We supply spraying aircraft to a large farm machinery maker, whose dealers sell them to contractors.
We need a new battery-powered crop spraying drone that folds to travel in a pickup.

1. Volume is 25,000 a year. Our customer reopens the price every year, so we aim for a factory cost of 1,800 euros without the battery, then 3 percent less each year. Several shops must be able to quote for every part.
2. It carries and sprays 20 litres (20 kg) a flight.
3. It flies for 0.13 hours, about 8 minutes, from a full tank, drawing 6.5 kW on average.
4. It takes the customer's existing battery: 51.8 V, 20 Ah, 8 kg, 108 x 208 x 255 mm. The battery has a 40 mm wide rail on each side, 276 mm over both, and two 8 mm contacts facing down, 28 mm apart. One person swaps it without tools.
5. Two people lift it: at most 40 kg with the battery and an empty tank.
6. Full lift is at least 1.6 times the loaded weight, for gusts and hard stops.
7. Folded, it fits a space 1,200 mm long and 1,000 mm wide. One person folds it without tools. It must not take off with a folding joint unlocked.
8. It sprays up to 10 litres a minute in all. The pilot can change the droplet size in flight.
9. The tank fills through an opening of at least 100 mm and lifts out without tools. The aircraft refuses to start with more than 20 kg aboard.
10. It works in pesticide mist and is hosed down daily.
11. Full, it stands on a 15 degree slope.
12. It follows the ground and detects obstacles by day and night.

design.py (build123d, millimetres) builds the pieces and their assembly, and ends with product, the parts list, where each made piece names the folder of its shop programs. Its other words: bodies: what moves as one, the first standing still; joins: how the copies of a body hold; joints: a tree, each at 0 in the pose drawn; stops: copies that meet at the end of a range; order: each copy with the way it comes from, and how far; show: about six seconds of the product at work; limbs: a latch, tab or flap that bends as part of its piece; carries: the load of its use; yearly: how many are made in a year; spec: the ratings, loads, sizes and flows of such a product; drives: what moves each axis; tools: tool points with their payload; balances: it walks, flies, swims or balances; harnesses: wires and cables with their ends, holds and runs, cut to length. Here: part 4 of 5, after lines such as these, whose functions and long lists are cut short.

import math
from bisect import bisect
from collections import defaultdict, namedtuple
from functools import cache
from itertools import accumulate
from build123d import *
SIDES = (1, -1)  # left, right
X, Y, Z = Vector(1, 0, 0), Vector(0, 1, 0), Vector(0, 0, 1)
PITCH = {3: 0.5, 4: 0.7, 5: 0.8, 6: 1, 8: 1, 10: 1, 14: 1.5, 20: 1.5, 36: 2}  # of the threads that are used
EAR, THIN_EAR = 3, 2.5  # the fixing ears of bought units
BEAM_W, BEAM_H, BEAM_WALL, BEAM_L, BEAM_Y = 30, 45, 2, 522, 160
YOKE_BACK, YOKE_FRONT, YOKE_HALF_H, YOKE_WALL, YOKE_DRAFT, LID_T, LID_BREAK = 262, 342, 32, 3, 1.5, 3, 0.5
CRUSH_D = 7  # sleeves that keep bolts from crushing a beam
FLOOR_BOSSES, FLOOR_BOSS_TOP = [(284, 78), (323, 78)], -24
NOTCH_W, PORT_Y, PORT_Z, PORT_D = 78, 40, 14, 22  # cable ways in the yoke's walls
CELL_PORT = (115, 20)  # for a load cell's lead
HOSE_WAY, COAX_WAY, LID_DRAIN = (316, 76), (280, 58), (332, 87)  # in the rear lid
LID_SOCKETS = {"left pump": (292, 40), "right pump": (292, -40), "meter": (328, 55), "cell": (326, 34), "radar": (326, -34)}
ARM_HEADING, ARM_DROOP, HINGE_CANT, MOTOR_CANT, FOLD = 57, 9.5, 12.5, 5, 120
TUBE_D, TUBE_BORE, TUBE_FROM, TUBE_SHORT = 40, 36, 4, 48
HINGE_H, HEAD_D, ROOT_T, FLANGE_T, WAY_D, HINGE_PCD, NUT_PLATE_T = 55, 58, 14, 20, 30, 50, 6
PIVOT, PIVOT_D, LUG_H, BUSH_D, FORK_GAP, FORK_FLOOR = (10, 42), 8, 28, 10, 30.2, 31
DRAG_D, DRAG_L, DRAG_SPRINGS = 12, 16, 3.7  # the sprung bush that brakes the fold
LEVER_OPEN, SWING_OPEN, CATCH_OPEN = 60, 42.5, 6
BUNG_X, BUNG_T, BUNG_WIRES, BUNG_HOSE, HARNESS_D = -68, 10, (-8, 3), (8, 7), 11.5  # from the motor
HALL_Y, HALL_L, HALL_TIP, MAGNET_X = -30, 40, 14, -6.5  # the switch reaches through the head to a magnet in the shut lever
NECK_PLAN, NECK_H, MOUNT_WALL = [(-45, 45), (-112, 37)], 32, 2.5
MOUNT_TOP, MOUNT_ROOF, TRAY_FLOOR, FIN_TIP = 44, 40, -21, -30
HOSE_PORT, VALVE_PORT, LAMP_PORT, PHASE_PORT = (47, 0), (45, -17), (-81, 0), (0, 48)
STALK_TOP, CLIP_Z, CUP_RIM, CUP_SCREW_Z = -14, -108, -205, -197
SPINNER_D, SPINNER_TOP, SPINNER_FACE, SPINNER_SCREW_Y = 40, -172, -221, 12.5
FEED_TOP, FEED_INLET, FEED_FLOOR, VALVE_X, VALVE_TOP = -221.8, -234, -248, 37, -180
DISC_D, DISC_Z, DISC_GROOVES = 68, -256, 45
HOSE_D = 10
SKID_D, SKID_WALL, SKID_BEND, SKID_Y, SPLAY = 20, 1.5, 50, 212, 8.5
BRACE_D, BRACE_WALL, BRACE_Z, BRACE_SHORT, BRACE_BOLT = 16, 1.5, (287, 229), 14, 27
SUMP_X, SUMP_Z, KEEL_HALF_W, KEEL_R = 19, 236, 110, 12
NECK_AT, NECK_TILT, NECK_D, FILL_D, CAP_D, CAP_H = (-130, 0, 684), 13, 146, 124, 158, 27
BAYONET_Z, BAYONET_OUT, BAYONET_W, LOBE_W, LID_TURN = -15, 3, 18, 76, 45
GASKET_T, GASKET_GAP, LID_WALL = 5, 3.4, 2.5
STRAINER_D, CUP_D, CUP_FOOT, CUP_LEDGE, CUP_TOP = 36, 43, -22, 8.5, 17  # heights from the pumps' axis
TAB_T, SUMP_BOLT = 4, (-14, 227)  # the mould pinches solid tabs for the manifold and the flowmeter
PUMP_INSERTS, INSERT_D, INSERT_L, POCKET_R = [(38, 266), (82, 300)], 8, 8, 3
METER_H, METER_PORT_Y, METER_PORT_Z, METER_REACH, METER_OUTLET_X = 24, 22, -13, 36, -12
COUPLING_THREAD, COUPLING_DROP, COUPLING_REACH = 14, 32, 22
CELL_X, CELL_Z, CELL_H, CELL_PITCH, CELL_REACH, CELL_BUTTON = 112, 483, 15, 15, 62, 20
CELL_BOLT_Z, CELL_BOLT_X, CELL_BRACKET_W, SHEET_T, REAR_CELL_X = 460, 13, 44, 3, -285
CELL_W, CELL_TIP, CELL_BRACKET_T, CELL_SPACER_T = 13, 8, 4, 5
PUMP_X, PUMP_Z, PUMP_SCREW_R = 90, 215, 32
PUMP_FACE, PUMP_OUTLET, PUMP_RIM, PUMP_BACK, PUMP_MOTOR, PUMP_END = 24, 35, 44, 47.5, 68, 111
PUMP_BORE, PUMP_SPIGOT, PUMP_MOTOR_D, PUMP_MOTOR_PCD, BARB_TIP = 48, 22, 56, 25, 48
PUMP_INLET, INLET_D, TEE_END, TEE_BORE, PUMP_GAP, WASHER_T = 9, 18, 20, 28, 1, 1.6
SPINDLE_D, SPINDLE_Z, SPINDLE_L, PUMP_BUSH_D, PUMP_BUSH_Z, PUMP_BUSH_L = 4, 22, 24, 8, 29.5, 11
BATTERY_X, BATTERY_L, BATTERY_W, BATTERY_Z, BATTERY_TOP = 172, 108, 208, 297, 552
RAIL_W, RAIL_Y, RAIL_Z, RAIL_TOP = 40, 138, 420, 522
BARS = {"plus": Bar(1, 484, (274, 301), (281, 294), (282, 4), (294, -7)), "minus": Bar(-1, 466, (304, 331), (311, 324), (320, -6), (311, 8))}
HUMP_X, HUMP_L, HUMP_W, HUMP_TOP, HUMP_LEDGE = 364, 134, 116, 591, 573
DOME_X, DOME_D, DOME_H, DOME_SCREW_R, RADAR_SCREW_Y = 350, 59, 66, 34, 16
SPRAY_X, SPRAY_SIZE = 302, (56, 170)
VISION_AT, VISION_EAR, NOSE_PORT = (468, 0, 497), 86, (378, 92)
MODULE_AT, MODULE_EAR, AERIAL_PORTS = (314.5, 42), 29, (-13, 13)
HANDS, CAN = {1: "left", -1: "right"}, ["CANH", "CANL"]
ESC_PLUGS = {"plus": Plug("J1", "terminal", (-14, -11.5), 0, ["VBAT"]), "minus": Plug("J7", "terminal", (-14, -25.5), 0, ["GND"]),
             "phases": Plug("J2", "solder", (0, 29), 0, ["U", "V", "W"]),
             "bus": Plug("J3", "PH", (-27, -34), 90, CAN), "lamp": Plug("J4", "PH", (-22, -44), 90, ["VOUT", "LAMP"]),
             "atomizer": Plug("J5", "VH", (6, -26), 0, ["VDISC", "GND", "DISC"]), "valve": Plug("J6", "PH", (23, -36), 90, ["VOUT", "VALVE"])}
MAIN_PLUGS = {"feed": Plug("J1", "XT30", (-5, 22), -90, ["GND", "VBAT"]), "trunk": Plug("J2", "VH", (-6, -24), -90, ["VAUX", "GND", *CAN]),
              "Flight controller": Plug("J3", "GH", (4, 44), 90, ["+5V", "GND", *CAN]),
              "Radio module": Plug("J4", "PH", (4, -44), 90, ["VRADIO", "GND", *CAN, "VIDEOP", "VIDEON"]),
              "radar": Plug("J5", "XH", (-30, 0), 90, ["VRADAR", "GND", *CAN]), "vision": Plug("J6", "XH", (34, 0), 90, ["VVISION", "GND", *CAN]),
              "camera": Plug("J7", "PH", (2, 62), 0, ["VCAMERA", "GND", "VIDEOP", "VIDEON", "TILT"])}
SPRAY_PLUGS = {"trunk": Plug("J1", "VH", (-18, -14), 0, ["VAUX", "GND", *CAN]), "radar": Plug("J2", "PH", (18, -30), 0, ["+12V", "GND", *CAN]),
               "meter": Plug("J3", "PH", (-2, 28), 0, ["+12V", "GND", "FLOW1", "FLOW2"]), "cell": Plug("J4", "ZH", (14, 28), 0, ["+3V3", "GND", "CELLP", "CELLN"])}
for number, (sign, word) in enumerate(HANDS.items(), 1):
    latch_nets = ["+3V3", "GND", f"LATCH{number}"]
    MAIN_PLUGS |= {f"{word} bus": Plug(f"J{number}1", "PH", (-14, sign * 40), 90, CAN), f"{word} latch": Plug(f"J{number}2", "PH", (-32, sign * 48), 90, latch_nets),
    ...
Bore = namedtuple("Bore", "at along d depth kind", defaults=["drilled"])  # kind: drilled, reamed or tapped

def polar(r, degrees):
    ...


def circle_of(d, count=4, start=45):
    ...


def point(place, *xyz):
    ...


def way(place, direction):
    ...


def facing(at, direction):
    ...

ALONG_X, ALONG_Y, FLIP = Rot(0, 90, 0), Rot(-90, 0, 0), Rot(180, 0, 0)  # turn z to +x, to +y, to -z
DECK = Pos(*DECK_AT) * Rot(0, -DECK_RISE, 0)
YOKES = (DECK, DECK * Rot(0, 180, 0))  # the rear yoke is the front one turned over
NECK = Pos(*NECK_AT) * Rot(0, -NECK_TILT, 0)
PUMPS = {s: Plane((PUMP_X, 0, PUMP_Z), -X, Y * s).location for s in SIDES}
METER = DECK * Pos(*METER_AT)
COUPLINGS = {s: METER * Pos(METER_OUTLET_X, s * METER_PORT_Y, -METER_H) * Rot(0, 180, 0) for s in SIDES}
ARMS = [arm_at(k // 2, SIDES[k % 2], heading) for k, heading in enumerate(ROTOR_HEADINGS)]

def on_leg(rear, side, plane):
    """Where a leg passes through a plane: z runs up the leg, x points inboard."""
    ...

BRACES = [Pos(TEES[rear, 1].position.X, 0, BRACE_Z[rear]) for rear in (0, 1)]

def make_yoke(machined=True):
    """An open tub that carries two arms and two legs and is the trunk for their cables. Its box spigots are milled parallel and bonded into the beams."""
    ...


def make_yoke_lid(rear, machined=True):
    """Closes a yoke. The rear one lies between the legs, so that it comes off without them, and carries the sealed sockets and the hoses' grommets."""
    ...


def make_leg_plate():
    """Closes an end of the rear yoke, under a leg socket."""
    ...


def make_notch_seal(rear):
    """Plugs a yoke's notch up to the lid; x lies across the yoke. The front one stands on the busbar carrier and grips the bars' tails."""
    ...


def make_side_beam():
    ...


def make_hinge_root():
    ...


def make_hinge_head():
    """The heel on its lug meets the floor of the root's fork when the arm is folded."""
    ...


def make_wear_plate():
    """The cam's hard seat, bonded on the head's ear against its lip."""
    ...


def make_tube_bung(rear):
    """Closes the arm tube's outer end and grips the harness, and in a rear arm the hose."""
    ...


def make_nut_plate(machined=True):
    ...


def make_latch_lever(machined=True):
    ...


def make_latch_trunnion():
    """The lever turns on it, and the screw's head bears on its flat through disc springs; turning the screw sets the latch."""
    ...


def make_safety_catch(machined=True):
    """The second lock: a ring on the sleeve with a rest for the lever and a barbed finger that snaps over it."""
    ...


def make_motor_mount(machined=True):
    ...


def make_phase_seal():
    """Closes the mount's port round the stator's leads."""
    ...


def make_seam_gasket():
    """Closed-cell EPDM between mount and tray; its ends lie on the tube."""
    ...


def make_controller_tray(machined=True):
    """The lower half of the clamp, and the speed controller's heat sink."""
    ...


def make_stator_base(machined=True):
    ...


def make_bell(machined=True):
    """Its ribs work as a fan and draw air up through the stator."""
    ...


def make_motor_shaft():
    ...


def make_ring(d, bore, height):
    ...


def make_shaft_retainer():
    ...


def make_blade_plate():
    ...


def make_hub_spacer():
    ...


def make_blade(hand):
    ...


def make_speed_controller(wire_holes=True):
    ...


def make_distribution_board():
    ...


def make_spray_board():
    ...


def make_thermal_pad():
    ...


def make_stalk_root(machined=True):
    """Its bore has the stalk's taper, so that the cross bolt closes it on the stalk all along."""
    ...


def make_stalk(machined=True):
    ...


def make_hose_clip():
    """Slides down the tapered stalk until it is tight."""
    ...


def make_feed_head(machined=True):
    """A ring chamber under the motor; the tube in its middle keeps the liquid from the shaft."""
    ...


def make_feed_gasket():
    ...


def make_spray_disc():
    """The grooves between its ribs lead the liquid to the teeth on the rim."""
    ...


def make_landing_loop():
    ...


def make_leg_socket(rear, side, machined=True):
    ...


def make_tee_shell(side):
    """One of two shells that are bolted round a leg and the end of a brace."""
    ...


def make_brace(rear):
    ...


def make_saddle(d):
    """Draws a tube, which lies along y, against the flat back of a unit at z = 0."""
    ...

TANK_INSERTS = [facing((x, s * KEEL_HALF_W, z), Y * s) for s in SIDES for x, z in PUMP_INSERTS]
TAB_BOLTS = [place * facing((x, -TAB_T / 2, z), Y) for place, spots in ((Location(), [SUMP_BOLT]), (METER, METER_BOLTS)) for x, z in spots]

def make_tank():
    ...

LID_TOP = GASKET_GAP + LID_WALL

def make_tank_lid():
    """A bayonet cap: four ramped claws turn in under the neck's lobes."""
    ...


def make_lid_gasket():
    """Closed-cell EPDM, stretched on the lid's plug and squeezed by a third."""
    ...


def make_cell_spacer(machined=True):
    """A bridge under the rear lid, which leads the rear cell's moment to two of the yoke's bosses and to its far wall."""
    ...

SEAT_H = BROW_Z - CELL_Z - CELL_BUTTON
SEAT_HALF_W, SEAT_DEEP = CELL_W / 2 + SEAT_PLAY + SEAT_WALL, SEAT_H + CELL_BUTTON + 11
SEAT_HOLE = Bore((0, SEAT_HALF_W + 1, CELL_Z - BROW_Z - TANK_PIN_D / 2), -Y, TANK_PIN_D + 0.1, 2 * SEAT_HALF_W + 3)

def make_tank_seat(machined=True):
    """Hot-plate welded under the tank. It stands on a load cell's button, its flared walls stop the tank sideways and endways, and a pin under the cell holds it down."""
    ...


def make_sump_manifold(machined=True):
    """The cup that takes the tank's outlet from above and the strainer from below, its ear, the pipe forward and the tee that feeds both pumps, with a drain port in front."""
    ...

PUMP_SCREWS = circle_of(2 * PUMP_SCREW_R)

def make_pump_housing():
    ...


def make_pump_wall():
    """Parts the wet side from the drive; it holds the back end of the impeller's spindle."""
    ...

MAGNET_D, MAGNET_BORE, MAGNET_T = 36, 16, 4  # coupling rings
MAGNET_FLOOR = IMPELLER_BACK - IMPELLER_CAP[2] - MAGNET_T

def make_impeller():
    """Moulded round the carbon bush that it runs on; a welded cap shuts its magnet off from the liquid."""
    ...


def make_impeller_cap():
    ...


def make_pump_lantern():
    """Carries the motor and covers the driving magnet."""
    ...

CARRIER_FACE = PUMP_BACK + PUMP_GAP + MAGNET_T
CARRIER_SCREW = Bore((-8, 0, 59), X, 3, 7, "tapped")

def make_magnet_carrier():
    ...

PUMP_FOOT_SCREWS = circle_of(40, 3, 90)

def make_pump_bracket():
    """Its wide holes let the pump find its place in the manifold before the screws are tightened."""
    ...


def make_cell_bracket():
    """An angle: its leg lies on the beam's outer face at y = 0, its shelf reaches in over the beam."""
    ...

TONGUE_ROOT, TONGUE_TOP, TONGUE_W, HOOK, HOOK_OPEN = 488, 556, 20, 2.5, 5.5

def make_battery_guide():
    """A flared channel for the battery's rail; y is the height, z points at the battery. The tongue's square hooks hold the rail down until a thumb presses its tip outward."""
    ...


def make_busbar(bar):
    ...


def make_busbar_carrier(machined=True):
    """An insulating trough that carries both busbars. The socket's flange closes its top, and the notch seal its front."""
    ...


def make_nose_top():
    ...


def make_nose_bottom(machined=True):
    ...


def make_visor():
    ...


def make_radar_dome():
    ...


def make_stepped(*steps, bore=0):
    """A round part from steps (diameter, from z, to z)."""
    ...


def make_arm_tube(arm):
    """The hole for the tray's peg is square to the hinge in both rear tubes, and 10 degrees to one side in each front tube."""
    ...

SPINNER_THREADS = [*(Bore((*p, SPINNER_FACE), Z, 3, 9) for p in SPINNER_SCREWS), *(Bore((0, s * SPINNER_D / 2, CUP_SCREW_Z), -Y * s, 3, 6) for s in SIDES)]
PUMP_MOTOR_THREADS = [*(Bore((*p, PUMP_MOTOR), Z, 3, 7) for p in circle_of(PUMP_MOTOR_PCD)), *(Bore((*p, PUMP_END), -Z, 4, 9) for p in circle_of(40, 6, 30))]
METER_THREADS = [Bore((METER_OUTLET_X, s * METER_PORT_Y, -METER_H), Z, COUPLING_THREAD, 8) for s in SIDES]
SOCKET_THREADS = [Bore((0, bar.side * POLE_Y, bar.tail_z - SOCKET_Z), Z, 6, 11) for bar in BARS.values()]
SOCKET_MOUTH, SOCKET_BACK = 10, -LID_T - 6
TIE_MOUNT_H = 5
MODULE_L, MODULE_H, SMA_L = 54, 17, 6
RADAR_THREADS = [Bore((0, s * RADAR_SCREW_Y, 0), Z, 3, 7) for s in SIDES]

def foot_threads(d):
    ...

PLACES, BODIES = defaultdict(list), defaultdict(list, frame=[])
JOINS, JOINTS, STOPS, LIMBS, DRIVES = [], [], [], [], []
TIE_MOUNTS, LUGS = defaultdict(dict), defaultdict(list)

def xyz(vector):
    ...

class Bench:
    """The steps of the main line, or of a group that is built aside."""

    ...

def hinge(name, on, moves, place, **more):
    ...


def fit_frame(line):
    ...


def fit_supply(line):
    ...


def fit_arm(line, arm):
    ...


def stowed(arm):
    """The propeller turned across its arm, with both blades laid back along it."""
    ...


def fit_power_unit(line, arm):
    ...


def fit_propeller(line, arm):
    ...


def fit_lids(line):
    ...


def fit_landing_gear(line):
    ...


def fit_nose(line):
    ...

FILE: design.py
def fit_pump(tank, side, hand):
    at, drive, impeller = PUMPS[side], f"{hand} pump", f"{hand} impeller"
    bench = Bench()
    motor = bench.put("Pump motor", at)
    shaft = bench.also("Pump shaft", at * Rot(0, 0, 180), drive)
    bench.put("Pump lantern", at, -Z)
    bench.several("Button screw M3x8", at, circle_of(PUMP_MOTOR_PCD), PUMP_MOTOR - 3, FLIP)
    carrier = bench.put("Magnet carrier", at, -Z, body=drive)
    bench.put("Set screw", at * facing((-8, 0, CARRIER_SCREW.at[2]), -X), body=drive)
    bench.put("Coupling magnet", at * Pos(0, 0, CARRIER_FACE - MAGNET_T), -Z, body=drive, join=(carrier, "glue"))
    wall = bench.put("Pump wall", at, -Z)
    bench.put("Pump spindle", at * Pos(0, 0, SPINDLE_Z), -Z, join=(wall, "press"))
    bench.put("Thrust washer", at * Pos(0, 0, PUMP_BUSH_Z + PUMP_BUSH_L), -Z)
    wheel = Bench(impeller)
    bush = wheel.put("Impeller bush", at * Pos(0, 0, PUMP_BUSH_Z))
    vanes = wheel.put("Impeller", at, join=(bush, "overmould"))
    wheel.put("Coupling magnet", at * Pos(0, 0, MAGNET_FLOOR), join=(vanes, "glue"))
    wheel.put("Impeller cap", at * Pos(0, 0, MAGNET_FLOOR + MAGNET_T), join=(vanes, "weld"))
    bench.group(impeller, wheel, way(at, -Z), 25)
    bench.put("Thrust washer", at * Pos(0, 0, PUMP_BUSH_Z - 1.5), -Z)
    bench.put("Pump seal", at * Pos(0, 0, PUMP_RIM - 0.58), -Z)
    bench.put("Pump housing", at, -Z)
    bench.several("Tapping screw 22", at, PUMP_SCREWS, PUMP_OUTLET, FLIP)
    tank.put("Inlet seal", at * Pos(0, 0, TEE_END), travel=20, join=("Sump manifold-1", "press"))  # the pump's spigot floats 2.5 each way in it
    tank.group(drive, bench, Y * side, 130)
    foot = Plane.XZ.location * Pos(PUMP_X, PUMP_Z, -side * (PUMP_END + SHEET_T / 2))
    tank.put("Pump bracket", foot * Pos(0, 0, -SHEET_T / 2), -Z * side)
    outward = FLIP if side > 0 else Location()
    tank.several("Wide washer M4", foot, PUMP_FOOT_SCREWS, -side * SHEET_T / 2, outward)
    tank.several("Button screw M4x12", foot, PUMP_FOOT_SCREWS, -side * (SHEET_T / 2 + WASHER_T), outward)
    tank.several("Button screw M5x12", foot, [(x - PUMP_X, z - PUMP_Z) for x, z in PUMP_INSERTS], -side * SHEET_T / 2, outward)
    hinge(drive, "frame", drive, at * Pos(0, 0, PUMP_MOTOR))
    hinge(impeller, "frame", impeller, at * Pos(0, 0, PUMP_RIM - 8))  # not free: the ring magnets turn it with the motor, through the pump wall
    DRIVES.append({"joint": drive, "by": [motor, shaft], "rated": 0.12, "peak": 0.3, "speed": 9000 * 6, "brake": False})


def bolt_to_tab(bench, place):
    bench.put("Wide washer M4", place * FLIP, travel=15)
    bench.put("Button screw M4x16", place * FLIP * Pos(0, 0, WASHER_T), travel=20)
    bench.put("Lock nut M4", place * Pos(0, 0, TAB_T + EAR), travel=15)


def fit_tank(line):
    """It lifts out with its pumps once three pins are pulled and two hose couplings and three plugs are parted."""
    bench, sump = Bench(), Pos(SUMP_X, 0, PUMP_Z)
    tank = bench.put("Tank", Location())
    seats = [bench.put("Tank seat", cell * Pos(CELL_REACH, 0, CELL_BUTTON + SEAT_H), -Z, 20, join=(tank, "weld")) for cell in PLACES["Load cell"]]
    for place in TANK_INSERTS:
        bench.put("Tank insert", place, travel=20, join=(tank, "press"))
    cup = Bench()
    manifold = cup.put("Sump manifold", Pos(PUMP_X, 0, PUMP_Z))
    cup.put("Sump gasket", sump * Pos(0, 0, CUP_TOP), travel=20, join=(manifold, "press"))
    bench.group("sump", cup, -Z, 40)
    bolt_to_tab(bench, TAB_BOLTS[0])
    bench.put("Strainer", sump * Pos(0, 0, CUP_FOOT), -Z)
    bench.put("Drain plug", Pos(PUMP_X + 28, 0, PUMP_Z) * ALONG_X)
    for s, hand in HANDS.items():
        fit_pump(bench, s, hand)
    bench.put("Flowmeter", METER, -Z)
    for place in COUPLINGS.values():
        bench.put("Hose coupling", place, travel=20)
    for place in TAB_BOLTS[1:]:
        bolt_to_tab(bench, place)
    line.group("tank", bench, Z, 400)
    for k, (seat, place, side) in enumerate(zip(seats, PLACES["Tank seat"], (-1, 1, 1)), 1):
        JOINS.append([seat, f"Load cell-{k}", "rests"])
        line.put("Tank pin", place * facing((0, side * (SEAT_HALF_W - 0.2), SEAT_HOLE.at[2]), Y * side), travel=35, join=(seat, "snap"))

def fit_tank_lid(line):
    bench = Bench("tank lid")
    lid = bench.put("Tank lid", NECK)
    gasket = bench.put("Lid gasket", NECK * Pos(0, 0, GASKET_GAP - GASKET_T), -Z, join=(lid, "press"))
    bench.put("Lid vent", NECK * Pos(0, 0, LID_TOP), join=(lid, "press"))
    line.group("tank lid", bench, way(NECK, Z), 40)
    line.steps[-1]["turn"] = {"at": list(NECK_AT), "axis": xyz(way(NECK, Z)), "angle": LID_TURN}
    hinge("tank lid", "frame", bench.body, NECK, range=[0, LID_TURN], holds_by=[gasket, "Tank-1"])  # it lifts off at its open stop
    STOPS.extend({"joint": "tank lid", "at": angle, "between": [lid, "Tank-1"]} for angle in (0, LID_TURN))


def fit_battery(line):
    battery = line.put("Battery", Pos(BATTERY_X, 0, 0), travel=280, body="battery")
    bent = {f"{hand} battery detent": HOOK_OPEN for hand in HANDS.values()}  # the thumbs of both hands on the handle spread them
    for k, (name, place) in enumerate(zip(bent, PLACES["Battery guide"]), 1):
        LIMBS.append({"name": name, "of": f"Battery guide-{k}", "box": [[-TONGUE_W / 2 - 1, TONGUE_ROOT, -1], [TONGUE_W / 2 + 1, TONGUE_TOP + 1, 11]],
                      "at": xyz(point(place, 0, TONGUE_ROOT, 1.5)), "axis": xyz(way(place, -X)), "range": [0, bent[name]]})
    JOINTS.append({"name": "battery", "type": "slide", "on": "frame", "moves": "battery", "at": [BATTERY_X, 0, RAIL_TOP], "axis": [0, 0, 1],
                   "range": [0, BATTERY_TOP - BATTERY_Z], "comes_out": True, "after": bent, "holds_by": "hand"})
    STOPS.append({"joint": "battery", "at": 0, "between": [battery, "Battery guide-1"]})


SPRAY_BOARD = YOKES[1] * Pos(SPRAY_X, 0, FLOOR_BOSS_TOP)
REAR_CELL = DECK * Pos(REAR_CELL_X, 0, -YOKE_HALF_H - LID_T - CELL_SPACER_T - CELL_H)
MODULES = {piece: DECK * Pos(MODULE_AT[0], s * MODULE_AT[1], YOKE_HALF_H + LID_T) for piece, s in zip(("Flight controller", "Radio module"), SIDES)}
DOME = Pos(DOME_X, 0, HUMP_TOP)

LINE = Bench()
fit_frame(LINE)
fit_supply(LINE)
for each in ARMS:
    fit_arm(LINE, each)
    fit_power_unit(LINE, each)
fit_lids(LINE)
fit_landing_gear(LINE)
fit_nose(LINE)
fit_tank(LINE)
fit_tank_lid(LINE)
for each in ARMS:
    fit_propeller(LINE, each)
fit_battery(LINE)


# VBAT, 51.8 V, 115 A in hover: battery (its switch and fuse cut every drive) > socket > busbars > four arm harnesses, and the feed behind a 12 A fuse at its tap.
# VAUX, 51.8 V, fused at 7 A: distribution board > trunk > spray board > a 4 A fuse and a lead for each pump motor, which has its own driver.
# The distribution board has three converters, each behind its own fuse: +5V for the flight controller, VRADIO for the radio,
# and +12V for camera, front radar and vision unit, which have a fuse each. So has each headlamp, on VBAT.
# +12V, 1 A on the spray board: flowmeter and rear radar. +3V3 on both boards: load cells and latch switches.
# Each speed controller drives its motor by the current in its shunt, and feeds its arm lamp and valve (0.5 A fuse) and atomizer (6.3 A fuse) from VBAT.
# One CAN bus joins the flight controller, radio, satellite receivers, radars, vision unit and all boards; the pilot's stop command comes over it.

COLOURS = ["red", "black", "yellow", "green", "white", "blue"]
MAIN, SPRAY = "Distribution board-1", "Spray board-1"
ARM_AMPS, PHASE_AMPS = 48, 47  # at the motors' rated torque
TAIL_LOOPS = {"left pump": [(284, 66, 8)], "right pump": [(300, -66, 8)], "meter": [(312, 30, 16), (302, 8, 6)], "cell": [(322, 4, 8)], "radar": [(322, -6, 8)]}
CUT_LENGTHS = {  # free lengths of each run in turn; left and right are alike
    "front arm": [695, 38, 42, 80, 115, 110, 190], "front lamp": [125], "front latch": [186], "rear arm": [694, 38, 42, 80, 84, 84, 621, 140],
    "rear lamp": [125], "rear latch": [115], "rear atomizer": [250], "rear valve": [285], "rear hose": [155, 80, 703, 138, 122, 78], "feed": [70, 40, 70],
    "trunk": [948], "load cell": [100, 255], "headlamp": [95, 235], "camera": [95, 75, 250], "flight controller": [105], "radio module": [105],
    "vision unit": [45], "front radar": [170], "front aerial": [34, 75, 280], "rear aerial": [50, 70, 1120], "pump": [320, 145], "pump hose": [275],
    "meter": [188], "cell": [110], "radar": [100, 70, 165], "front phases": [160], "rear phases": [160], "receiver": [105],
    "pump tail": [70], "meter tail": [100], "cell tail": [80], "radar tail": [75],
}


def along(place, *spots):
    return [xyz(point(place, *spot)) for spot in spots]


def end_on(copy, place, at, out, by="lead", **more):
    return {"on": copy, "by": by, "at": xyz(point(place, *at)), "out": xyz(way(place, out)), **more}


def lug(pole, k):
    """The end of a wire in the ring terminal under a busbar's screw k."""
    copy, place, barrel, length = LUGS[pole][k]
    return end_on(f"Busbar {pole}-1", place, (length, 0, barrel / 2), X, "ring M5", drawn=copy, row=xyz(way(place, Z)))


def hold(how, copy, place, at, direction):
    return {how: copy, "at": xyz(point(place, *at)), "along": xyz(way(place, direction))}


def plug_on(board, plug):
    return {"board": board, "ref": plug.ref, "keyed": "colour sleeve and length", **({"after": "@lower nose"} if board == MAIN else {})}


def harness(name, after, ends, holds, runs, covers, **conductors):
    """A run names its ends and holds in turn, with the points that it is led through between them; covers go by a run's start."""
    lengths, laid = iter(CUT_LENGTHS[name.replace("left ", "").replace("right ", "")]), []
    for *stations, last in runs:
        via = [item for station in stations for item in ([station, next(lengths)] if isinstance(station, str) else [station])]
        laid.append({"via": [*via, last], **({"cover": covers[via[0]]} if covers.get(via[0]) else {})})
    HARNESSES.append({"name": name, "after": after, "ends": ends, "holds": holds, "runs": laid, **conductors})


def single_run(name, after, stations, cover=None, covered=None, **conductors):
    """From end a to end b; what stands between them is a hold or a point. With covered, only the runs from those stations have the cover."""
    holds, runs = {}, [["a"]]
    for station in stations[1:-1]:
        if isinstance(station, dict):
            holds[key := f"h{len(holds) + 1}"] = station
            runs[-1].append(key)
            runs.append([key])
        else:
            runs[-1].append(station)
    runs[-1].append("b")
    harness(name, after, {"a": stations[0], "b": stations[-1]}, holds, runs, dict.fromkeys(covered or ["a", *holds], cover), **conductors)


def leads(plug, amps, size="AWG26", loaded=2):
    return [[net, f"a.{k}", f"b.{k}", f"{size} silicone {colour}", amps if k <= loaded else 0.02] for k, (net, colour) in enumerate(zip(plug.nets, COLOURS), 1)]


def bus_pair(start, end, first_pin=1, mm2=0.14):
    cores = [[net, str(pin), str(pin), colour, 0.02] for pin, (net, colour) in enumerate(zip(CAN, COLOURS[2:]), first_pin)]
    return {"kind": f"2x{mm2} twisted pair cable", "d": 3.5, "from": start, "to": end, "cores": cores}


def unit_lead(name, after, stations, board, plug, amps, size="AWG26", cover="sleeve", loaded=2, threaded=False):
    """A lead that is threaded through a grommet gets its plug's housing afterward."""
    end = plug_on(board, plug) | ({"fitted_in_place": True} if threaded else {})
    single_run(name, after, [*stations, end], cover, wires=leads(plug, amps, size, loaded))


def panel_lead(name, stations, amps, size="AWG26"):
    """A unit's lead to its sealed socket in the rear lid, and the socket's tail to the spray board."""
    plug, k = SPRAY_PLUGS[name], list(LID_SOCKETS).index(name)
    socket, place = f"Panel socket-{k + 1}", PLACES["Panel socket"][k]
    mouth = end_on(socket, place, (0, 0, SOCKET_MOUTH), Z, f"M8 {len(plug.nets)}", keyed="colour sleeve and length")
    single_run(name, "@tank", [*stations, mouth], "sleeve", wires=leads(plug, amps, size))
    unit_lead(f"{name} tail", "@rear panel", [end_on(socket, place, (0, 0, SOCKET_BACK), -Z), *along(YOKES[1], *TAIL_LOOPS[name])], SPRAY, plug, amps, size, None)


def hose(name, after, stations, covered=None):
    """An ear clamp holds each end on its spigot"""
    single_run(name, after, stations, covered and "sleeve", covered, cables=[{"kind": "clear PU hose 10x6.5", "d": HOSE_D, "from": "a", "to": "b"}])


def leg_tie(rear, side, z, direction):
    leg = on_leg(rear, side, Plane.XY.offset(z))
    return hold("tie", f"Landing loop-{SIDES.index(side) + 1}", Plane(leg.position, direction, way(leg, Z)).location, (SKID_D / 2 + 2, 0, 0), Z)


def brace_tie(rear, y):
    return hold("tie", "Rear brace-1" if rear else "Front brace-1", BRACES[rear], (0, y, BRACE_D / 2 + 2), Y)


def through_beam(side, y, z=0):
    return along(DECK, *((x, side * (BEAM_Y + y), z + dz) for x, dz in ((250, 1), (205, -7), (150, -7), (80, -6), (0, -4), (-100, -1), (-200, 2), (-250, -1))))


def coil(arm, start, hole):
    """Through a hinge and round the inside of the tube to a hole in the bung: the slack that the fold takes up."""
    end, hand = way(arm.hinge.inverse() * arm.motor, (0, *hole)), arm.side
    turn = 1400 + (hand * math.degrees(math.atan2(end.Z, end.Y)) - start - 1400) % 360
    spots = [(-30, 6, 0), (0, 6.5, 0), *((30 + 15 * i, (TUBE_BORE - HARNESS_D) / 2 - 1, turn * i / 32) for i in range(33))]
    return along(arm.hinge, *((x, *polar(r, hand * (start + angle))) for x, r, angle in spots))


def wire_arm(k, arm):
    s, name, yoke, motor, board = arm.side, arm.name, YOKES[arm.rear], arm.motor, f"Speed controller-{k}"
    hub, plugs = (SPRAY, SPRAY_PLUGS) if arm.rear else (MAIN, MAIN_PLUGS)
    ends = {pole: lug(pole, 2 * (1 - arm.rear) + SIDES.index(s)) for pole in BARS}
    ends |= {"hub": plug_on(hub, plugs[f"{HANDS[s]} bus"]), "bus": plug_on(board, ESC_PLUGS["bus"])}
    ends |= {f"{pole} post": {"board": board, "ref": ESC_PLUGS[pole].ref, "by": "ring M5", "out": xyz(way(motor, (*polar(1, heading), 0))), "row": xyz(way(motor, Z))}
             for pole, heading in zip(BARS, (175, 155))}
    holds = {use: hold("tie", copy, place, (0, 0, TIE_MOUNT_H + 5), X) for use, (copy, place) in TIE_MOUNTS[name].items()}
    hose_tie = holds.pop("hose", None)
    bung = f"Tube bung-{k - 2}" if arm.rear else f"Front bung-{k}"
    holds["bung"] = hold("by", bung, motor, (BUNG_X + BUNG_T / 2, *BUNG_WIRES), X)
    first = "beam" if arm.rear else "yoke"
    runs = [["yoke", *coil(arm, 60 if arm.rear else 180, BUNG_WIRES), "bung"],
            ["bung", "plus post"], ["bung", "minus post"], ["bung", *along(motor, (-38, -11, 12), (-28, -26, 16)), "bus"],
            ["plus", first], ["minus", first]]
    if arm.rear:
        runs += [["beam", *along(DECK, (282, s * 142, -8)), *through_beam(s, -2), "yoke"], ["hub", *along(yoke, (302, s * 70, 4), (282, s * 118, -8), (277, s * 142, -16)), "yoke"]]
    else:
        runs += [["hub", [378, s * PORT_Y, 502], *along(yoke, (YOKE_FRONT, s * PORT_Y, PORT_Z - 4), (320, s * 52, 8)), "yoke"]]
    wires = [[ESC_PLUGS[pole].nets[0], f"{pole}.1", f"{pole} post.1", f"AWG8 silicone {colour}", ARM_AMPS] for pole, colour in zip(BARS, COLOURS)]
    harness(f"{name} arm", f"@{name} controller", ends, holds, runs, {"yoke": "braid", "beam": "braid"}, wires=wires, cables=[bus_pair("hub", "bus")])

    inside = f"@{name} controller"
    stator = end_on(f"Stator-{k}", motor, (*PHASE_PORT, MOUNT_ROOF), -Z, row=xyz(way(motor, X)), pitch=7)
    unit_lead(f"{name} phases", inside, [stator, *along(motor, (-12, 45, 26), (-33, 37, 13), (-12, 30, -1))], board, ESC_PLUGS["phases"], PHASE_AMPS, "AWG8", None, 3)
    lamp = end_on(f"Arm lamp-{k}", motor, (*LAMP_PORT, NECK_H), -Z)
    unit_lead(f"{name} lamp", inside, [lamp, *along(motor, (-72, 0, 25), (-50, 0, 26), (-38, -30, 26), (-24, -45, 12))], board, ESC_PLUGS["lamp"], 0.02, cover=None)
    switch = [end_on(f"Latch switch-{k}", arm.hinge, (HALL_TIP - HALL_L, HALL_Y, 0), -X), *along(yoke, (326, s * 140, 4), (306 if arm.rear else 322, s * 108, 6))]
    switch += along(yoke, (304, s * 86, 4)) if arm.rear else [*along(yoke, (326, s * 58, 14), (YOKE_FRONT, s * (PORT_Y + 6), PORT_Z)), [362, s * 47, 501]]
    unit_lead(f"{name} latch", inside, switch, hub, plugs[f"{HANDS[s]} latch"], 0.02)
    if arm.rear:
        spinner = end_on(f"Atomizer motor-{k - 2}", arm.stalk, (0, 0, SPINNER_TOP), Z)
        unit_lead(f"{name} atomizer", inside, [spinner, *along(motor, (0, 0, FIN_TIP), (0, -1, -10), (2, -10, 8), (5, -21, 12))], board, ESC_PLUGS["atomizer"], 4, "AWG20", None, threaded=True)
        valve = [end_on(f"Spray valve-{k - 2}", arm.stalk, (VALVE_X, -7.5, -194), Z), *along(arm.stalk, (VALVE_X, -10, CLIP_Z))]
        unit_lead(f"{name} valve", inside, [*valve, *along(motor, (*VALVE_PORT, FIN_TIP), (*VALVE_PORT, -10), (32, -28, 8))], board, ESC_PLUGS["valve"], 0.07)
        hose(f"{name} hose", inside, [
            end_on(f"Hose coupling-{k - 2}", COUPLINGS[s], (COUPLING_REACH, 0, COUPLING_DROP), X, "fitting", after="@tank"),
            *along(yoke, (258, s * 32, 97), (300, s * 64, 86)),
            hold("by", f"Hose grommet-{k}", yoke, (HOSE_WAY[0], s * HOSE_WAY[1], YOKE_HALF_H + LID_T / 2), Z) | {"after": "@rear panel"},
            hose_tie, *coil(arm, 240, BUNG_HOSE),
            hold("by", bung, motor, (BUNG_X + BUNG_T / 2, *BUNG_HOSE), X), *along(motor, (8, 3, 16), (37, 1, 5)),
            hold("by", f"Hose grommet-{k - 2}", motor, (*HOSE_PORT, TRAY_FLOOR - 1.5), Z),
            hold("by", f"Hose clip-{k - 2}", arm.stalk, (VALVE_X, 0, CLIP_Z + 5), Z), end_on(f"Spray valve-{k - 2}", arm.stalk, (VALVE_X, 0, VALVE_TOP), Z, "fitting")], ["a", "h4"])


def wire_nose():
    closed, last_arm = "@lower nose", f"@{ARMS[-1].name} controller"
    ends = {pole: lug(pole, -1) for pole in BARS}
    fork = {"at": along(DECK, (YOKE_FRONT + 10, PORT_Y - 6, PORT_Z))[0], "along": xyz(way(DECK, X))}
    harness("feed", last_arm, {**ends, "board": plug_on(MAIN, MAIN_PLUGS["feed"])}, {"fork": fork},
            [["fork", [380, 26, 518], "board"], ["plus", "fork"], ["minus", "fork"]], {"fork": "braid"},
            wires=[["VBAT", "plus.1", "board.2", "AWG16 silicone red", 6], ["GND", "minus.1", "board.1", "AWG16 silicone black", 6]])
    trunk = [plug_on(MAIN, MAIN_PLUGS["trunk"]), [380, -28, 512], *along(DECK, (YOKE_FRONT, 4 - PORT_Y, PORT_Z), (312, -56, 20), (284, -140, 12)), *through_beam(-1, 7, 4),
             *along(YOKES[1], (282, -150, 10), (278, -60, 18), (282, -26, 16))]
    single_run("trunk", last_arm, [*trunk, plug_on(SPRAY, SPRAY_PLUGS["trunk"])], "braid", wires=leads(SPRAY_PLUGS["trunk"], 5, "AWG18")[:2], cables=[bus_pair("a", "b", 3, 0.34)])
    for k, (s, hand) in enumerate(HANDS.items()):
        cell = [end_on(f"Load cell-{k + 1}", PLACES["Load cell"][k], (-7, 0, CELL_H / 2), -X), hold("tie", f"Side beam-{k + 1}", DECK, (215, s * BEAM_Y, BEAM_H / 2 + 2), X),
                *along(DECK, (236, s * 140, 26), *((YOKE_BACK + dx, s * CELL_PORT[0], CELL_PORT[1]) for dx in (-8, 14)), (320, s * 54, 24), (YOKE_FRONT, s * (PORT_Y + 2), PORT_Z + 6)), [370, s * 48, 506]]
        unit_lead(f"{hand} load cell", last_arm, cell, MAIN, MAIN_PLUGS[f"{hand} cell"], 0.02, threaded=True)
        lamp = [end_on(f"Headlamp-{k + 1}", PLACES["Headlamp"][k], (s * 16, 10, -6), Y), *along(PLACES["Headlamp"][k], (s * 14, 40, -10)), leg_tie(0, s, 335, X),
                *([NOSE_PORT[0] + 2, s * y, z] for y, z in ((NOSE_PORT[1], 425), (NOSE_PORT[1], 478), (78, 500)))]
        unit_lead(f"{hand} headlamp", closed, lamp, MAIN, MAIN_PLUGS[f"{hand} lamp"], 0.2, threaded=True)
        receiver = end_on(f"Satellite receiver-{k + 1}", PLACES["Satellite receiver"][k], (0, 0, 0), -Z)
        unit_lead(f"{hand} receiver", closed, [receiver, [420, s * 50, 514], [430, s * 26, 506]], MAIN, MAIN_PLUGS[f"{hand} receiver"], 0.16)
    up_leg = {s: [brace_tie(0, s * 118), leg_tie(0, s, 350, -Y * s), *([NOSE_PORT[0] - 1.5, s * NOSE_PORT[1], z] for z in (425, 478))] for s in SIDES}
    unit_lead("camera", closed, [end_on("Camera gimbal-1", PLACES["Camera gimbal"][0], (-8, -31, -4.5), -Y), *up_leg[1], [392, 74, 508]], MAIN, MAIN_PLUGS["camera"], 0.25, threaded=True)
    for piece, place in MODULES.items():
        plug = MAIN_PLUGS[piece]
        module = end_on(f"{piece}-1", place, (MODULE_L / 2, 0, MODULE_H / 2), X, f"JST GH {len(plug.nets)}", row=xyz(way(place, Y)))
        unit_lead(piece.lower(), closed, [module, [388, plug.at[1], 526]], MAIN, plug, 0.4)
    unit_lead("vision unit", closed, [end_on("Vision unit-1", Pos(*VISION_AT), (-8, 0, 10), -X), [440, 0, 502]], MAIN, MAIN_PLUGS["vision"], 0.6)
    unit_lead("front radar", closed, [end_on("Front radar-1", DOME, (0, 0, 0), -Z), [362, 0, 560], [410, 0, 535], [378, 0, 508]], MAIN, MAIN_PLUGS["radar"], 0.35)
    radio = [end_on("Radio module-1", MODULES["Radio module"], (MODULE_L / 2 + SMA_L, y, MODULE_H / 2), X, "SMA", after=closed, keyed="colour sleeve", fitted_in_place=True) for y in AERIAL_PORTS]
    ways = [[*up_leg[-1], [392, -80, 520], [376, -58, 536]],
            [brace_tie(1, 120), leg_tie(1, 1, 280, -Y), *along(YOKES[1], (290, 104, 52), (COAX_WAY[0], COAX_WAY[1] + 14, 54), (*COAX_WAY, 40), (*COAX_WAY, 26), (282, 80, 16), (284, 110, 20), (282, 148, 10)), *through_beam(1, 6, 2)[::-1],
             *along(DECK, (284, 140, 12), (314, 56, 20), (YOKE_FRONT, PORT_Y - 3, PORT_Z + 6)), [384, 10, 528], [376, -24, 536]]]
    for k, name in enumerate(("front aerial", "rear aerial")):
        aerial = end_on(f"Aerial-{k + 1}", PLACES["Aerial"][k], (-8, -10, -7), -Y)
        single_run(name, closed, [aerial, *ways[k], radio[k]], cables=[{"kind": "coax RG178", "d": 1.8, "from": "a", "to": "b"}])


def wire_sprayer():
    yoke = YOKES[1]
    for k, (s, hand) in enumerate(HANDS.items(), 1):
        pump = [end_on(f"Pump motor-{k}", PUMPS[s], (PUMP_MOTOR_D / 2, 0, PUMP_MOTOR + 12), X), [-10, s * 76, 228], [-76, s * 68, 268], [-96, s * 52, 338],
                hold("tie", "Flowmeter-1", METER, (0, s * 37.5, -15), X), *along(yoke, (212, s * 40, 56), (242, s * 30, 68), (270, s * 28, 94))]
        panel_lead(f"{hand} pump", pump, 2.4, "AWG20")
        hose(f"{hand} pump hose", "@tank", [end_on(f"Pump housing-{k}", PUMPS[s], (BARB_TIP, 0, PUMP_OUTLET), X, "fitting"), [-15, s * 35, 222], [-72, s * 28, 262],
                                            [-80, s * 22, 318], [-96, s * METER_PORT_Y, 356], end_on("Flowmeter-1", METER, (METER_REACH, s * METER_PORT_Y, METER_PORT_Z), X, "fitting")])
    meter = [end_on("Flowmeter-1", METER, (-12, 0, -24), -Z), *along(yoke, (214, 0, 92), (262, 6, 86), (300, 24, 92), (322, 50, 96))]
    panel_lead("meter", meter, 0.1)
    cell = [end_on("Load cell-3", REAR_CELL, (-7, 0, CELL_H / 2), -X), *along(yoke, (318, 0, 58), (326, 4, 88), (326, 22, 100))]
    panel_lead("cell", cell, 0.02)
    radar = [end_on("Rear radar-1", PLACES["Rear radar"][0], (-8, -31.5, -17), -Y), brace_tie(1, -120), leg_tie(1, -1, 280, Y), *along(yoke, (318, -110, 82), (326, -56, 100))]
    panel_lead("radar", radar, 0.25)


HARNESSES = []
for number, each in enumerate(ARMS, 1):
    wire_arm(number, each)
wire_nose()
wire_sprayer()


# ---- Pieces

BLACK, GRAPHITE, SLATE, ANODISED = "#1b1c23 paint", "#2e3039 paint", "#5c6578 paint", "black anodised"
CARBON, NYLON, WHITE, RUBBER, STEEL = "#24262e plastic", "#1f2026 plastic", "#eceef2 plastic", "black rubber", "stainless steel"


def threads(holes, male=False):
    return [{"male": male, "d": h.d, "pitch": PITCH[h.d], "from": xyz(h.at), "to": xyz(Vector(h.at) + h.along * h.depth)} for h in holes]


def made(folder, material, finish):
    return {"folder": folder, "material": material, "finish": finish}


def bought(name, material, grams, finish, female=(), male=()):
    return {"bought": name, "material": material, "grams": grams, "finish": finish, "threads": threads(female) + threads(male, True)}


def standard(name):
    return {"bought": name, "material": "stainless steel 304", "finish": STEEL}


def copies(piece, shape):
    return [place * shape for place in PLACES[piece]]


PIECES = {
    "Yoke": made("yoke", "aluminium A380", BLACK),
    "Front lid": made("front_lid", "aluminium 5052-H32", ANODISED),
    "Rear lid": made("rear_lid", "aluminium 5052-H32", ANODISED),
    "Leg plate": made("leg_plate", "aluminium 5052-H32", ANODISED),
    "Notch seal": made("notch_seal", "rubber EPDM", RUBBER),
    "Notch plug": made("notch_plug", "rubber EPDM", RUBBER),
    "Side beam": made("side_beam", "aluminium 6061-T6", ANODISED),
    "Hinge root": made("hinge_root", "aluminium 6061-T6", ANODISED),
    "Hinge head": made("hinge_head", "aluminium 6061-T6", ANODISED),
    "Wear plate": made("wear_plate", "stainless steel 420", STEEL),
    "Tube bung": made("tube_bung", "rubber EPDM", RUBBER),
    "Front bung": made("front_bung", "rubber EPDM", RUBBER),
    "Nut plate": made("nut_plate", "stainless steel 304", STEEL),
    "Latch lever": made("latch_lever", "stainless steel 420", "blackened steel"),
    "Latch trunnion": made("latch_trunnion", "stainless steel 420", STEEL),
    "Safety catch": made("safety_catch", "acetal (POM)", NYLON),
    "Motor mount": made("motor_mount", "aluminium A380", GRAPHITE),
    "Controller tray": made("controller_tray", "aluminium A380", GRAPHITE),
    "Seam gasket": made("seam_gasket", "foam", RUBBER),
    "Phase seal": made("phase_seal", "silicone", RUBBER),
    "Stator base": made("stator_base", "aluminium A380", GRAPHITE),
    "Bell": made("bell", "aluminium A380", GRAPHITE),
    "Motor shaft": made("motor_shaft", "stainless steel 420", STEEL),
    "Shaft retainer": made("shaft_retainer", "stainless steel 304", STEEL),
    "Blade plate": made("blade_plate", "aluminium 6061-T6", ANODISED),
    "Hub spacer": made("hub_spacer", "aluminium A380", BLACK),
    "Blade CW": made("blade_cw", "PA6-GF30", NYLON),
    "Blade CCW": made("blade_ccw", "PA6-GF30", NYLON),
    "Speed controller": made("speed_controller", "FR4", "green"),
    "Distribution board": made("distribution_board", "FR4", "green"),
    "Spray board": made("spray_board", "FR4", "green"),
    "Thermal pad": made("thermal_pad", "silicone", "grey rubber"),
    "Stalk root": made("stalk_root", "PA6-GF30", NYLON),
    "Stalk": made("stalk", "PA6-GF30", NYLON),
    "Hose clip": made("hose_clip", "PA6-GF30", NYLON),
    "Feed head": made("feed_head", "PP-GF30", NYLON),
    "Feed gasket": made("feed_gasket", "rubber FKM", RUBBER),
    "Spray disc": made("spray_disc", "acetal (POM)", "grey plastic"),
    "Landing loop": made("landing_loop", "aluminium 6061-T6", ANODISED),
    "Leg socket front left": made("leg_socket_front_left", "PA6-GF30", NYLON),
    "Leg socket front right": made("leg_socket_front_right", "PA6-GF30", NYLON),
    "Leg socket rear left": made("leg_socket_rear_left", "PA6-GF30", NYLON),
    "Leg socket rear right": made("leg_socket_rear_right", "PA6-GF30", NYLON),
    "Tee shell A": made("tee_shell_a", "PA6-GF30", NYLON),
    "Tee shell B": made("tee_shell_b", "PA6-GF30", NYLON),
    "Front brace": made("front_brace", "aluminium 6061-T6", ANODISED),
    "Rear brace": made("rear_brace", "aluminium 6061-T6", ANODISED),
    "Brace saddle": made("brace_saddle", "PA6-GF30", NYLON),
    "Leg saddle": made("leg_saddle", "PA6-GF30", NYLON),
    "Tank": made("tank", "HDPE", WHITE),
    "Tank lid": made("tank_lid", "PP", NYLON),
    "Lid gasket": made("lid_gasket", "foam", RUBBER),
    "Cell spacer": made("cell_spacer", "aluminium 6061-T6", ANODISED),
    "Tank seat": made("tank_seat", "HDPE", NYLON),
    "Sump manifold": made("sump_manifold", "PP-GF30", NYLON),
    "Pump housing": made("pump_housing", "PP-GF30", NYLON),
    "Pump wall": made("pump_wall", "PP-GF30", NYLON),
    "Impeller": made("impeller", "PBT-GF30", WHITE),
    "Impeller cap": made("impeller_cap", "PBT-GF30", WHITE),
    "Pump lantern": made("pump_lantern", "PA6-GF30", NYLON),
    "Magnet carrier": made("magnet_carrier", "free-cutting steel 11SMnPb30", "zinc steel"),
    "Pump bracket": made("pump_bracket", "aluminium 5052-H32", ANODISED),
    "Cell bracket": made("cell_bracket", "aluminium 5052-H32", ANODISED),
    "Battery guide": made("battery_guide", "PA6-GF30", NYLON),
    "Busbar plus": made("busbar_plus", "copper", "tin"),
    "Busbar minus": made("busbar_minus", "copper", "tin"),
    "Busbar carrier": made("busbar_carrier", "PA6-GF30 V0", NYLON),
    "Nose top": made("nose_top", "PC-ABS", SLATE),
    "Nose bottom": made("nose_bottom", "PC-ABS", SLATE),
    "Visor": made("visor", "acrylic", "#1c1f24 plastic"),
    "Radar dome": made("radar_dome", "ASA", "#38353f plastic"),
    "Arm tube": bought("carbon fibre tube 40 x 36, cut and drilled", "carbon fibre", 200, CARBON),
    "Arm tube front left": bought("carbon fibre tube 40 x 36, cut and drilled, left hand", "carbon fibre", 200, CARBON),
    "Arm tube front right": bought("carbon fibre tube 40 x 36, cut and drilled, right hand", "carbon fibre", 200, CARBON),
    "Crush sleeve": bought("spacer sleeve 5.3 x 7 x 30, stainless", "stainless steel 304", 4, STEEL),
    "Hinge bush": bought("flanged bronze bush 8 x 10 x 10", "phosphor bronze", 3, "bronze"),
    "Hinge bolt": bought("shoulder screw ISO 7379 8 x 60 M6, stainless", "stainless steel 304", 31, STEEL, male=[Bore((0, 0, -60), -Z, 6, 11)]),
    "Drag bush": bought("flanged stainless bush 8 x 12 e7 x 16", "stainless steel 304", 9, STEEL),
    "Disc springs": bought("stack of four disc springs DIN 2093 A16", "spring steel", 4, "blackened steel"),
    "Hinge liner": bought("sleeve grommet 28 x 30 x 14", "rubber EPDM", 2, RUBBER),
    "Port grommet": bought("grommet 19 x 22, wall 3", "rubber EPDM", 1, RUBBER),
    "Port plug": bought("blind grommet 22, wall 3", "rubber EPDM", 1, RUBBER),
    "Hose grommet": bought("grommet 10 x 14, wall 3", "rubber EPDM", 1, RUBBER),
    "Lead grommet": bought("grommet 5 x 8, wall 3", "rubber EPDM", 1, RUBBER),
    "Coax grommet": bought("grommet 1.8 x 8, wall 3", "rubber EPDM", 1, RUBBER),
    "Nose grommet": bought("split membrane grommet 7 x 14, wall 3", "rubber EPDM", 1, RUBBER),
    "Hose port plug": bought("blind grommet 14, wall 3", "rubber EPDM", 1, RUBBER),
    "Lead port plug": bought("blind grommet 8, wall 3", "rubber EPDM", 1, RUBBER),
    "Stalk port plug": bought("blind grommet 14, wall 9", "rubber EPDM", 1, RUBBER),
    "Clinch nut M4": standard("CLINCH M4"),
    "Clinch nut M5": standard("CLINCH M5"),
    "Barrel nut": bought("barrel nut M6, 10 x 25, class 8, zinc plated", "steel C45", 13, "zinc steel", [Bore((-5, 0, 0), X, 6, 10)]),
    "Latch screw": standard("ISO4762 M6x40"),
    "Latch springs": bought("stack of eight disc springs DIN 2093 A12.5, two packs of four", "spring steel", 4, "blackened steel"),
    "Drag ring": {"bought": "ORING 7.5x1.5", "material": "rubber FKM"},
    "Latch switch": bought("sealed probe 6 x 40 with two Hall switches in series, 10 mT, at its tip and 9 mm behind it, 3.3 V, with leads", "stainless steel 304", 7, STEEL),
    "Latch magnet": standard("MAGNET 4x3"),
    "Rivet": standard("RIVET 4x9"),  # blind rivets, set from outside
    "Stator": bought("frameless outrunner motor 111 x 24, 36 slots, 42 poles, 55 rpm/V, 52 V 2500 W, 4800 W peak", "electrical steel M270-35A", 980, "copper"),
    "Magnet ring": bought("frameless outrunner motor 111 x 24, 36 slots, 42 poles, 55 rpm/V, 52 V 2500 W, 4800 W peak", "mild steel S235", 365, GRAPHITE),
    "Motor bearing outer": standard("BEARING 6003"),
    "Motor bearing inner": standard("BEARING 6003"),
    "Bearing spacer": bought("ground bearing spacer 17.2 x 22 x 14, stainless", "stainless steel 304", 16, STEEL),
    "Blade bush": bought("spacer sleeve 8.2 x 12, faced to 13.7, stainless", "stainless steel 304", 7, STEEL),  # short, so that the nut sets the friction
    "Blade washer": bought("nylon thrust washer 12.2 x 30 x 1", "PA6", 1, WHITE),
    "Arm lamp": bought("LED navigation lamp 52 V 1 W, sealed, with leads", "PC", 30, "#6a6f7c plastic"),
    "Atomizer motor": bought("sealed brushless motor 40 x 49 with driver, 52 V 200 W", "aluminium 6061-T6", 190, GRAPHITE, SPINNER_THREADS),
    "Atomizer shaft": bought("sealed brushless motor 40 x 49 with driver, 52 V 200 W", "stainless steel 304", 10, STEEL, male=[Bore((0, 0, DISC_Z + 0.3), -Z, 4, 6.8)]),
    "Spray valve": bought("angle solenoid valve 48 V 3 W, normally closed, M10 x 1, FKM seals", "PP", 60, NYLON, male=[Bore((26, 0, FEED_INLET), -X, 10, 7)]),
    "Pump motor": bought("sealed brushless motor 56 x 43 with driver, 52 V 120 W", "aluminium 6061-T6", 260, BLACK, PUMP_MOTOR_THREADS),
    "Pump shaft": bought("sealed brushless motor 56 x 43 with driver, 52 V 120 W", "stainless steel 304", 6, STEEL),
    "Coupling magnet": bought("ring magnet 36 x 16 x 4, 6 poles, epoxy coated", "magnet", 24, "nickel"),
    "Pump spindle": bought("ground alumina shaft 4 x 24", "ceramic", 1, WHITE),
    "Impeller bush": bought("carbon graphite bush 4.05 x 8 x 11", "ceramic", 1, GRAPHITE),
    "Thrust washer": bought("alumina thrust washer 4.2 x 8 x 1", "ceramic", 0.2, WHITE),
    "Pump seal": {"bought": "ORING 51.5x1.5", "material": "rubber FKM"},
    "Inlet seal": bought("top-hat pipe grommet 22 x 28 x 10, FKM", "rubber FKM", 6, RUBBER),
    "Strainer": bought("line strainer basket, 50 mesh, on a winged plug M36 x 2 with seal", "PP", 20, NYLON, male=[Bore((0, 0, 0), Z, STRAINER_D, 10)]),
    "Sump gasket": bought("top-hat pipe grommet 28 x 34 x 7, FKM", "rubber FKM", 5, RUBBER),
    "Drain plug": bought("knurled screw plug M20 x 1.5 with seal", "PP", 8, NYLON, male=[Bore((0, 0, 0), -Z, 20, 9)]),
    "Lid vent": bought("push-in umbrella vent for a 12 mm hole, EPDM", "rubber EPDM", 3, RUBBER),
    "Tank insert": bought("flanged, knurled heat-set insert M5 x 8, stainless", "stainless steel 303", 3, STEEL, [Bore((0, 0, 1), -Z, 5, INSERT_L + 1)]),
    "Flowmeter": bought("two-channel electromagnetic flowmeter 12 V, 0.3 to 10 L/min", "PP", 110, NYLON, METER_THREADS),
    "Hose coupling": bought("valved quick coupling M14 x 1.5 with elbow plug for hose 10 x 6.5, FKM seals", "PP", 14, NYLON, male=[Bore((0, 0, 0), -Z, COUPLING_THREAD, 7)]),
    "Load cell": bought("sealed beam load cell 100 kg with load button and cable", "stainless steel 420", 90, BLACK),
    "Tank pin": bought("ball-lock pin 5 x 25, stainless", "stainless steel 304", 11, STEEL),
    "Battery": bought("lithium battery 14S 51.8 V 20 Ah with switch, precharge, fuse, protection and thermistor", "PC", 8000, "#55545e plastic"),
    "Battery socket": bought("blind-mate battery connector, 2 poles, 80 V 300 A", "PA6-GF30 V0", 90, NYLON, SOCKET_THREADS),
    "Flight controller": bought("flight controller module with IMU and barometer, CAN, 5 V 2 W, sealed", "aluminium 6061-T6", 70, GRAPHITE),
    "Radio module": bought("radio link module, CAN, 12 V 4 W, sealed", "aluminium 6061-T6", 70, "aluminium"),
    "Satellite receiver": bought("RTK satellite receiver with patch aerial, moving base, CAN, 5 V 0.8 W, sealed", "PC", 28, NYLON),
    "Front radar": bought("phased-array radar module 1 to 50 m, CAN, 12 V 4 W", "aluminium 6061-T6", 110, GRAPHITE, RADAR_THREADS),
    "Rear radar": bought("rear and terrain radar, sealed, CAN, 12 V 3 W", "aluminium 6061-T6", 120, BLACK, foot_threads(BRACE_D)),
    "Vision unit": bought("stereo camera module, CAN, 12 V 3 W", "aluminium 6061-T6", 75, BLACK),
    "Camera gimbal": bought("1080p camera with tilt servo, 12 V 3 W", "PC", 60, NYLON, foot_threads(BRACE_D)),
    "Camera": bought("1080p camera with tilt servo, 12 V 3 W", "PC", 35, GRAPHITE),
    "Headlamp": bought("LED headlamp 52 V 10 W with foot, sealed", "aluminium 6061-T6", 95, BLACK, foot_threads(SKID_D)),
    "Headlamp lens": bought("LED headlamp 52 V 10 W with foot, sealed", "PC", 4, WHITE),
    "Aerial": bought("whip antenna 2.4 GHz with foot and lead", "PA6", 22, NYLON, foot_threads(BRACE_D)),
    "Ring terminal": bought("ring terminal DIN 46234 5-10, tinned", "copper", 3, "tin"),
    "Feed terminal": bought("ring terminal DIN 46234 5-2.5, tinned", "copper", 1, "tin"),
    "Feed fuse": bought("ring terminal M5 with sleeved cartridge fuse 12 A 125 V", "copper", 8, NYLON),
    "Panel socket": bought("sealed panel socket M8, 60 V 4 A, with leads", "brass C360", 7, "nickel", male=[Bore((0, 0, SOCKET_MOUTH), -Z, 8, SOCKET_MOUTH + LID_T)]),
    "Socket nut": bought("panel nut M8 x 1", "brass C360", 1, "nickel", [Bore((0, 0, 0), Z, 8, 2.5)]),
    "Tie mount": bought("self-adhesive cable tie mount 16 x 16", "PA6", 1, NYLON),
    "Blade bolt": standard("ISO7380 M8x30"),
    "Terminal screw": standard("ISO7380 M5x6"),
    "Set screw": standard("ISO4026 M3x6"),
    "Wide washer M4": bought("washer DIN 7349 4.3 x 12 x 1.6, stainless", "stainless steel 304", 1, STEEL),
    "Button screw M3x8": standard("ISO7380 M3x8"),
    "Button screw M3x35": standard("ISO7380 M3x35"),
    "Button screw M4x8": standard("ISO7380 M4x8"),
    "Button screw M4x10": standard("ISO7380 M4x10"),
    "Button screw M4x12": standard("ISO7380 M4x12"),
    "Button screw M4x16": standard("ISO7380 M4x16"),
    "Button screw M4x20": standard("ISO7380 M4x20"),
    "Button screw M4x30": standard("ISO7380 M4x30"),
    "Button screw M4x35": standard("ISO7380 M4x35"),
    "Button screw M5x12": standard("ISO7380 M5x12"),
    "Button screw M5x16": standard("ISO7380 M5x16"),
    "Button screw M5x20": standard("ISO7380 M5x20"),
    "Button screw M5x35": standard("ISO7380 M5x35"),
    "Button screw M5x40": standard("ISO7380 M5x40"),
    "Button screw M5x45": standard("ISO7380 M5x45"),
    "Button screw M6x12": standard("ISO7380 M6x12"),
    "Cap screw M5x14": standard("ISO4762 M5x14"),
    "Cap screw M5x30": standard("ISO4762 M5x30"),
    "Cap screw M5x40": standard("ISO4762 M5x40"),
    "Cap screw M6x20": standard("ISO4762 M6x20"),
    "Tapping screw 9.5": standard("TAPPING 3.5x9.5"),
    "Tapping screw 13": standard("TAPPING 3.5x13"),
    "Tapping screw 22": standard("TAPPING 3.5x22"),
    "Lock nut M4": standard("ISO10511 M4"),
    "Lock nut M5": standard("ISO7040 M5"),
    "Lock nut M6": standard("ISO7040 M6"),
    "Lock nut M8": standard("ISO7040 M8"),
}

SPRAYING = {**{f"{arm.name} rotor": stowed(arm)[f"{arm.name} rotor"] + arm.spin * 1440 for arm in ARMS},
            **{f"{arm.name} disc": arm.side * 2880 for arm in ARMS[2:]},
            **{f"{hand} {joint}": 2160 for hand in HANDS.values() for joint in ("pump", "impeller")}, "camera tilt": 90}
SHOW = [{"move": SPRAYING, "seconds": 3.5, "steady": True},
        {"move": {joint: angle for arm in ARMS for joint, angle in stowed(arm).items() if "blade" in joint}, "seconds": 0.8},
        *({"move": {f"{arm.name} {joint}": angle for arm in ARMS}, "seconds": seconds}
          for joint, angle, seconds in (("catch", CATCH_OPEN, 0.2), ("lever", LEVER_OPEN, 0.3), ("swing bolt", SWING_OPEN, 0.3), ("fold", FOLD, 1.5)))]

# From the sump through each pump, and from each valve to its disc; hoses and the flowmeter lie between.
FLOWS = [{"of": "water", "bar": bar, "in": xyz(inlet), "out": xyz(outlet), "bore": 5} for bar, inlet, outlet in (
    *((1.5, (SUMP_X, 0, SUMP_Z), point(pump, BARB_TIP - 2, 0, PUMP_OUTLET)) for pump in PUMPS.values()),
    *((0.5, point(arm.stalk, VALVE_X, 0, VALVE_TOP - 2), point(arm.stalk, 10, 0, FEED_FLOOR + 1)) for arm in ARMS[2:]))]

if __name__ == "__main__":
    assembly = Compound(children=[
        *copies("Yoke", make_yoke()),  # Yoke
        *copies("Front lid", make_yoke_lid(0)),  # Front lid
        *copies("Rear lid", make_yoke_lid(1)),  # Rear lid
        *copies("Leg plate", make_leg_plate()),  # Leg plate
        *copies("Notch seal", make_notch_seal(0)),  # Notch seal
        *copies("Notch plug", make_notch_seal(1)),  # Notch plug
        *copies("Side beam", make_side_beam()),  # Side beam
        *copies("Hinge root", make_hinge_root()),  # Hinge root
        *copies("Hinge head", make_hinge_head()),  # Hinge head
        *copies("Wear plate", make_wear_plate()),  # Wear plate
        *copies("Tube bung", make_tube_bung(1)),  # Tube bung
        *copies("Front bung", make_tube_bung(0)),  # Front bung
        *copies("Nut plate", make_nut_plate()),  # Nut plate
        *copies("Latch lever", make_latch_lever()),  # Latch lever
        *copies("Latch trunnion", make_latch_trunnion()),  # Latch trunnion
        *copies("Safety catch", make_safety_catch()),  # Safety catch

        *copies("Motor mount", make_motor_mount()),  # Motor mount
        *copies("Controller tray", make_controller_tray()),  # Controller tray
        *copies("Seam gasket", make_seam_gasket()),  # Seam gasket
        *copies("Phase seal", make_phase_seal()),  # Phase seal
        *copies("Stator base", make_stator_base()),  # Stator base
        *copies("Bell", make_bell()),  # Bell
        *copies("Motor shaft", make_motor_shaft()),  # Motor shaft
        *copies("Shaft retainer", make_shaft_retainer()),  # Shaft retainer
        *copies("Blade plate", make_blade_plate()),  # Blade plate
        *copies("Hub spacer", make_hub_spacer()),  # Hub spacer
        *copies("Blade CW", make_blade(-1)),  # Blade CW
        *copies("Blade CCW", make_blade(1)),  # Blade CCW
        *copies("Speed controller", make_speed_controller()),  # Speed controller
        *copies("Distribution board", make_distribution_board()),  # Distribution board
        *copies("Spray board", make_spray_board()),  # Spray board
        *copies("Thermal pad", make_thermal_pad()),  # Thermal pad
        *copies("Stalk root", make_stalk_root()),  # Stalk root
        *copies("Stalk", make_stalk()),  # Stalk
        *copies("Hose clip", make_hose_clip()),  # Hose clip
        *copies("Feed head", make_feed_head()),  # Feed head
        *copies("Feed gasket", make_feed_gasket()),  # Feed gasket
        *copies("Spray disc", make_spray_disc()),  # Spray disc
        *copies("Landing loop", make_landing_loop()),  # Landing loop
        *copies("Leg socket front left", make_leg_socket(0, 1)),  # Leg socket front left
        *copies("Leg socket front right", make_leg_socket(0, -1)),  # Leg socket front right
        *copies("Leg socket rear left", make_leg_socket(1, 1)),  # Leg socket rear left
        *copies("Leg socket rear right", make_leg_socket(1, -1)),  # Leg socket rear right
        *copies("Tee shell A", make_tee_shell(1)),  # Tee shell A
        *copies("Tee shell B", make_tee_shell(-1)),  # Tee shell B
        *copies("Front brace", make_brace(0)),  # Front brace
        *copies("Rear brace", make_brace(1)),  # Rear brace
        *copies("Brace saddle", make_saddle(BRACE_D)),  # Brace saddle
        *copies("Leg saddle", make_saddle(SKID_D)),  # Leg saddle
        *copies("Tank", make_tank()),  # Tank
        *copies("Tank lid", make_tank_lid()),  # Tank lid
        *copies("Lid gasket", make_lid_gasket()),  # Lid gasket
        *copies("Cell spacer", make_cell_spacer()),  # Cell spacer
        *copies("Tank seat", make_tank_seat()),  # Tank seat
        *copies("Sump manifold", make_sump_manifold()),  # Sump manifold
        *copies("Pump housing", make_pump_housing()),  # Pump housing
        *copies("Pump wall", make_pump_wall()),  # Pump wall
        *copies("Impeller", make_impeller()),  # Impeller
        *copies("Impeller cap", make_impeller_cap()),  # Impeller cap
        *copies("Pump lantern", make_pump_lantern()),  # Pump lantern
        *copies("Magnet carrier", make_magnet_carrier()),  # Magnet carrier
        *copies("Pump bracket", make_pump_bracket()),  # Pump bracket
        *copies("Cell bracket", make_cell_bracket()),  # Cell bracket
        *copies("Battery guide", make_battery_guide()),  # Battery guide
        *copies("Busbar plus", make_busbar(BARS["plus"])),  # Busbar plus
        *copies("Busbar minus", make_busbar(BARS["minus"])),  # Busbar minus
        *copies("Busbar carrier", make_busbar_carrier()),  # Busbar carrier
        *copies("Nose top", make_nose_top()),  # Nose top
        *copies("Nose bottom", make_nose_bottom()),  # Nose bottom
        *copies("Visor", make_visor()),  # Visor
        *copies("Radar dome", make_radar_dome()),  # Radar dome
        *copies("Arm tube", make_arm_tube(ARMS[2])),  # Arm tube
        *copies("Arm tube front left", make_arm_tube(ARMS[0])),  # Arm tube front left
        *copies("Arm tube front right", make_arm_tube(ARMS[1])),  # Arm tube front right
        *copies("Crush sleeve", make_ring(CRUSH_D, 5.3, BEAM_W)),  # Crush sleeve
        *copies("Hinge bush", make_stepped((15, 0, 1), (BUSH_D + 0.04, -10, 0), bore=PIVOT_D + 0.04)),  # Hinge bush
        *copies("Hinge bolt", make_stepped((13, 0, 5.5), (PIVOT_D - 0.03, -60, 0), (6, -71, -60))),  # Hinge bolt
        *copies("Drag bush", make_stepped((DRAG_D - 0.04, 0, DRAG_L), (16, DRAG_L - 2, DRAG_L), bore=PIVOT_D + 0.04)),  # Drag bush
        *copies("Disc springs", make_ring(16, 8.2, DRAG_SPRINGS)),  # Disc springs
        *copies("Hinge liner", make_ring(WAY_D - 0.1, WAY_D - 2, ROOT_T)),  # Hinge liner
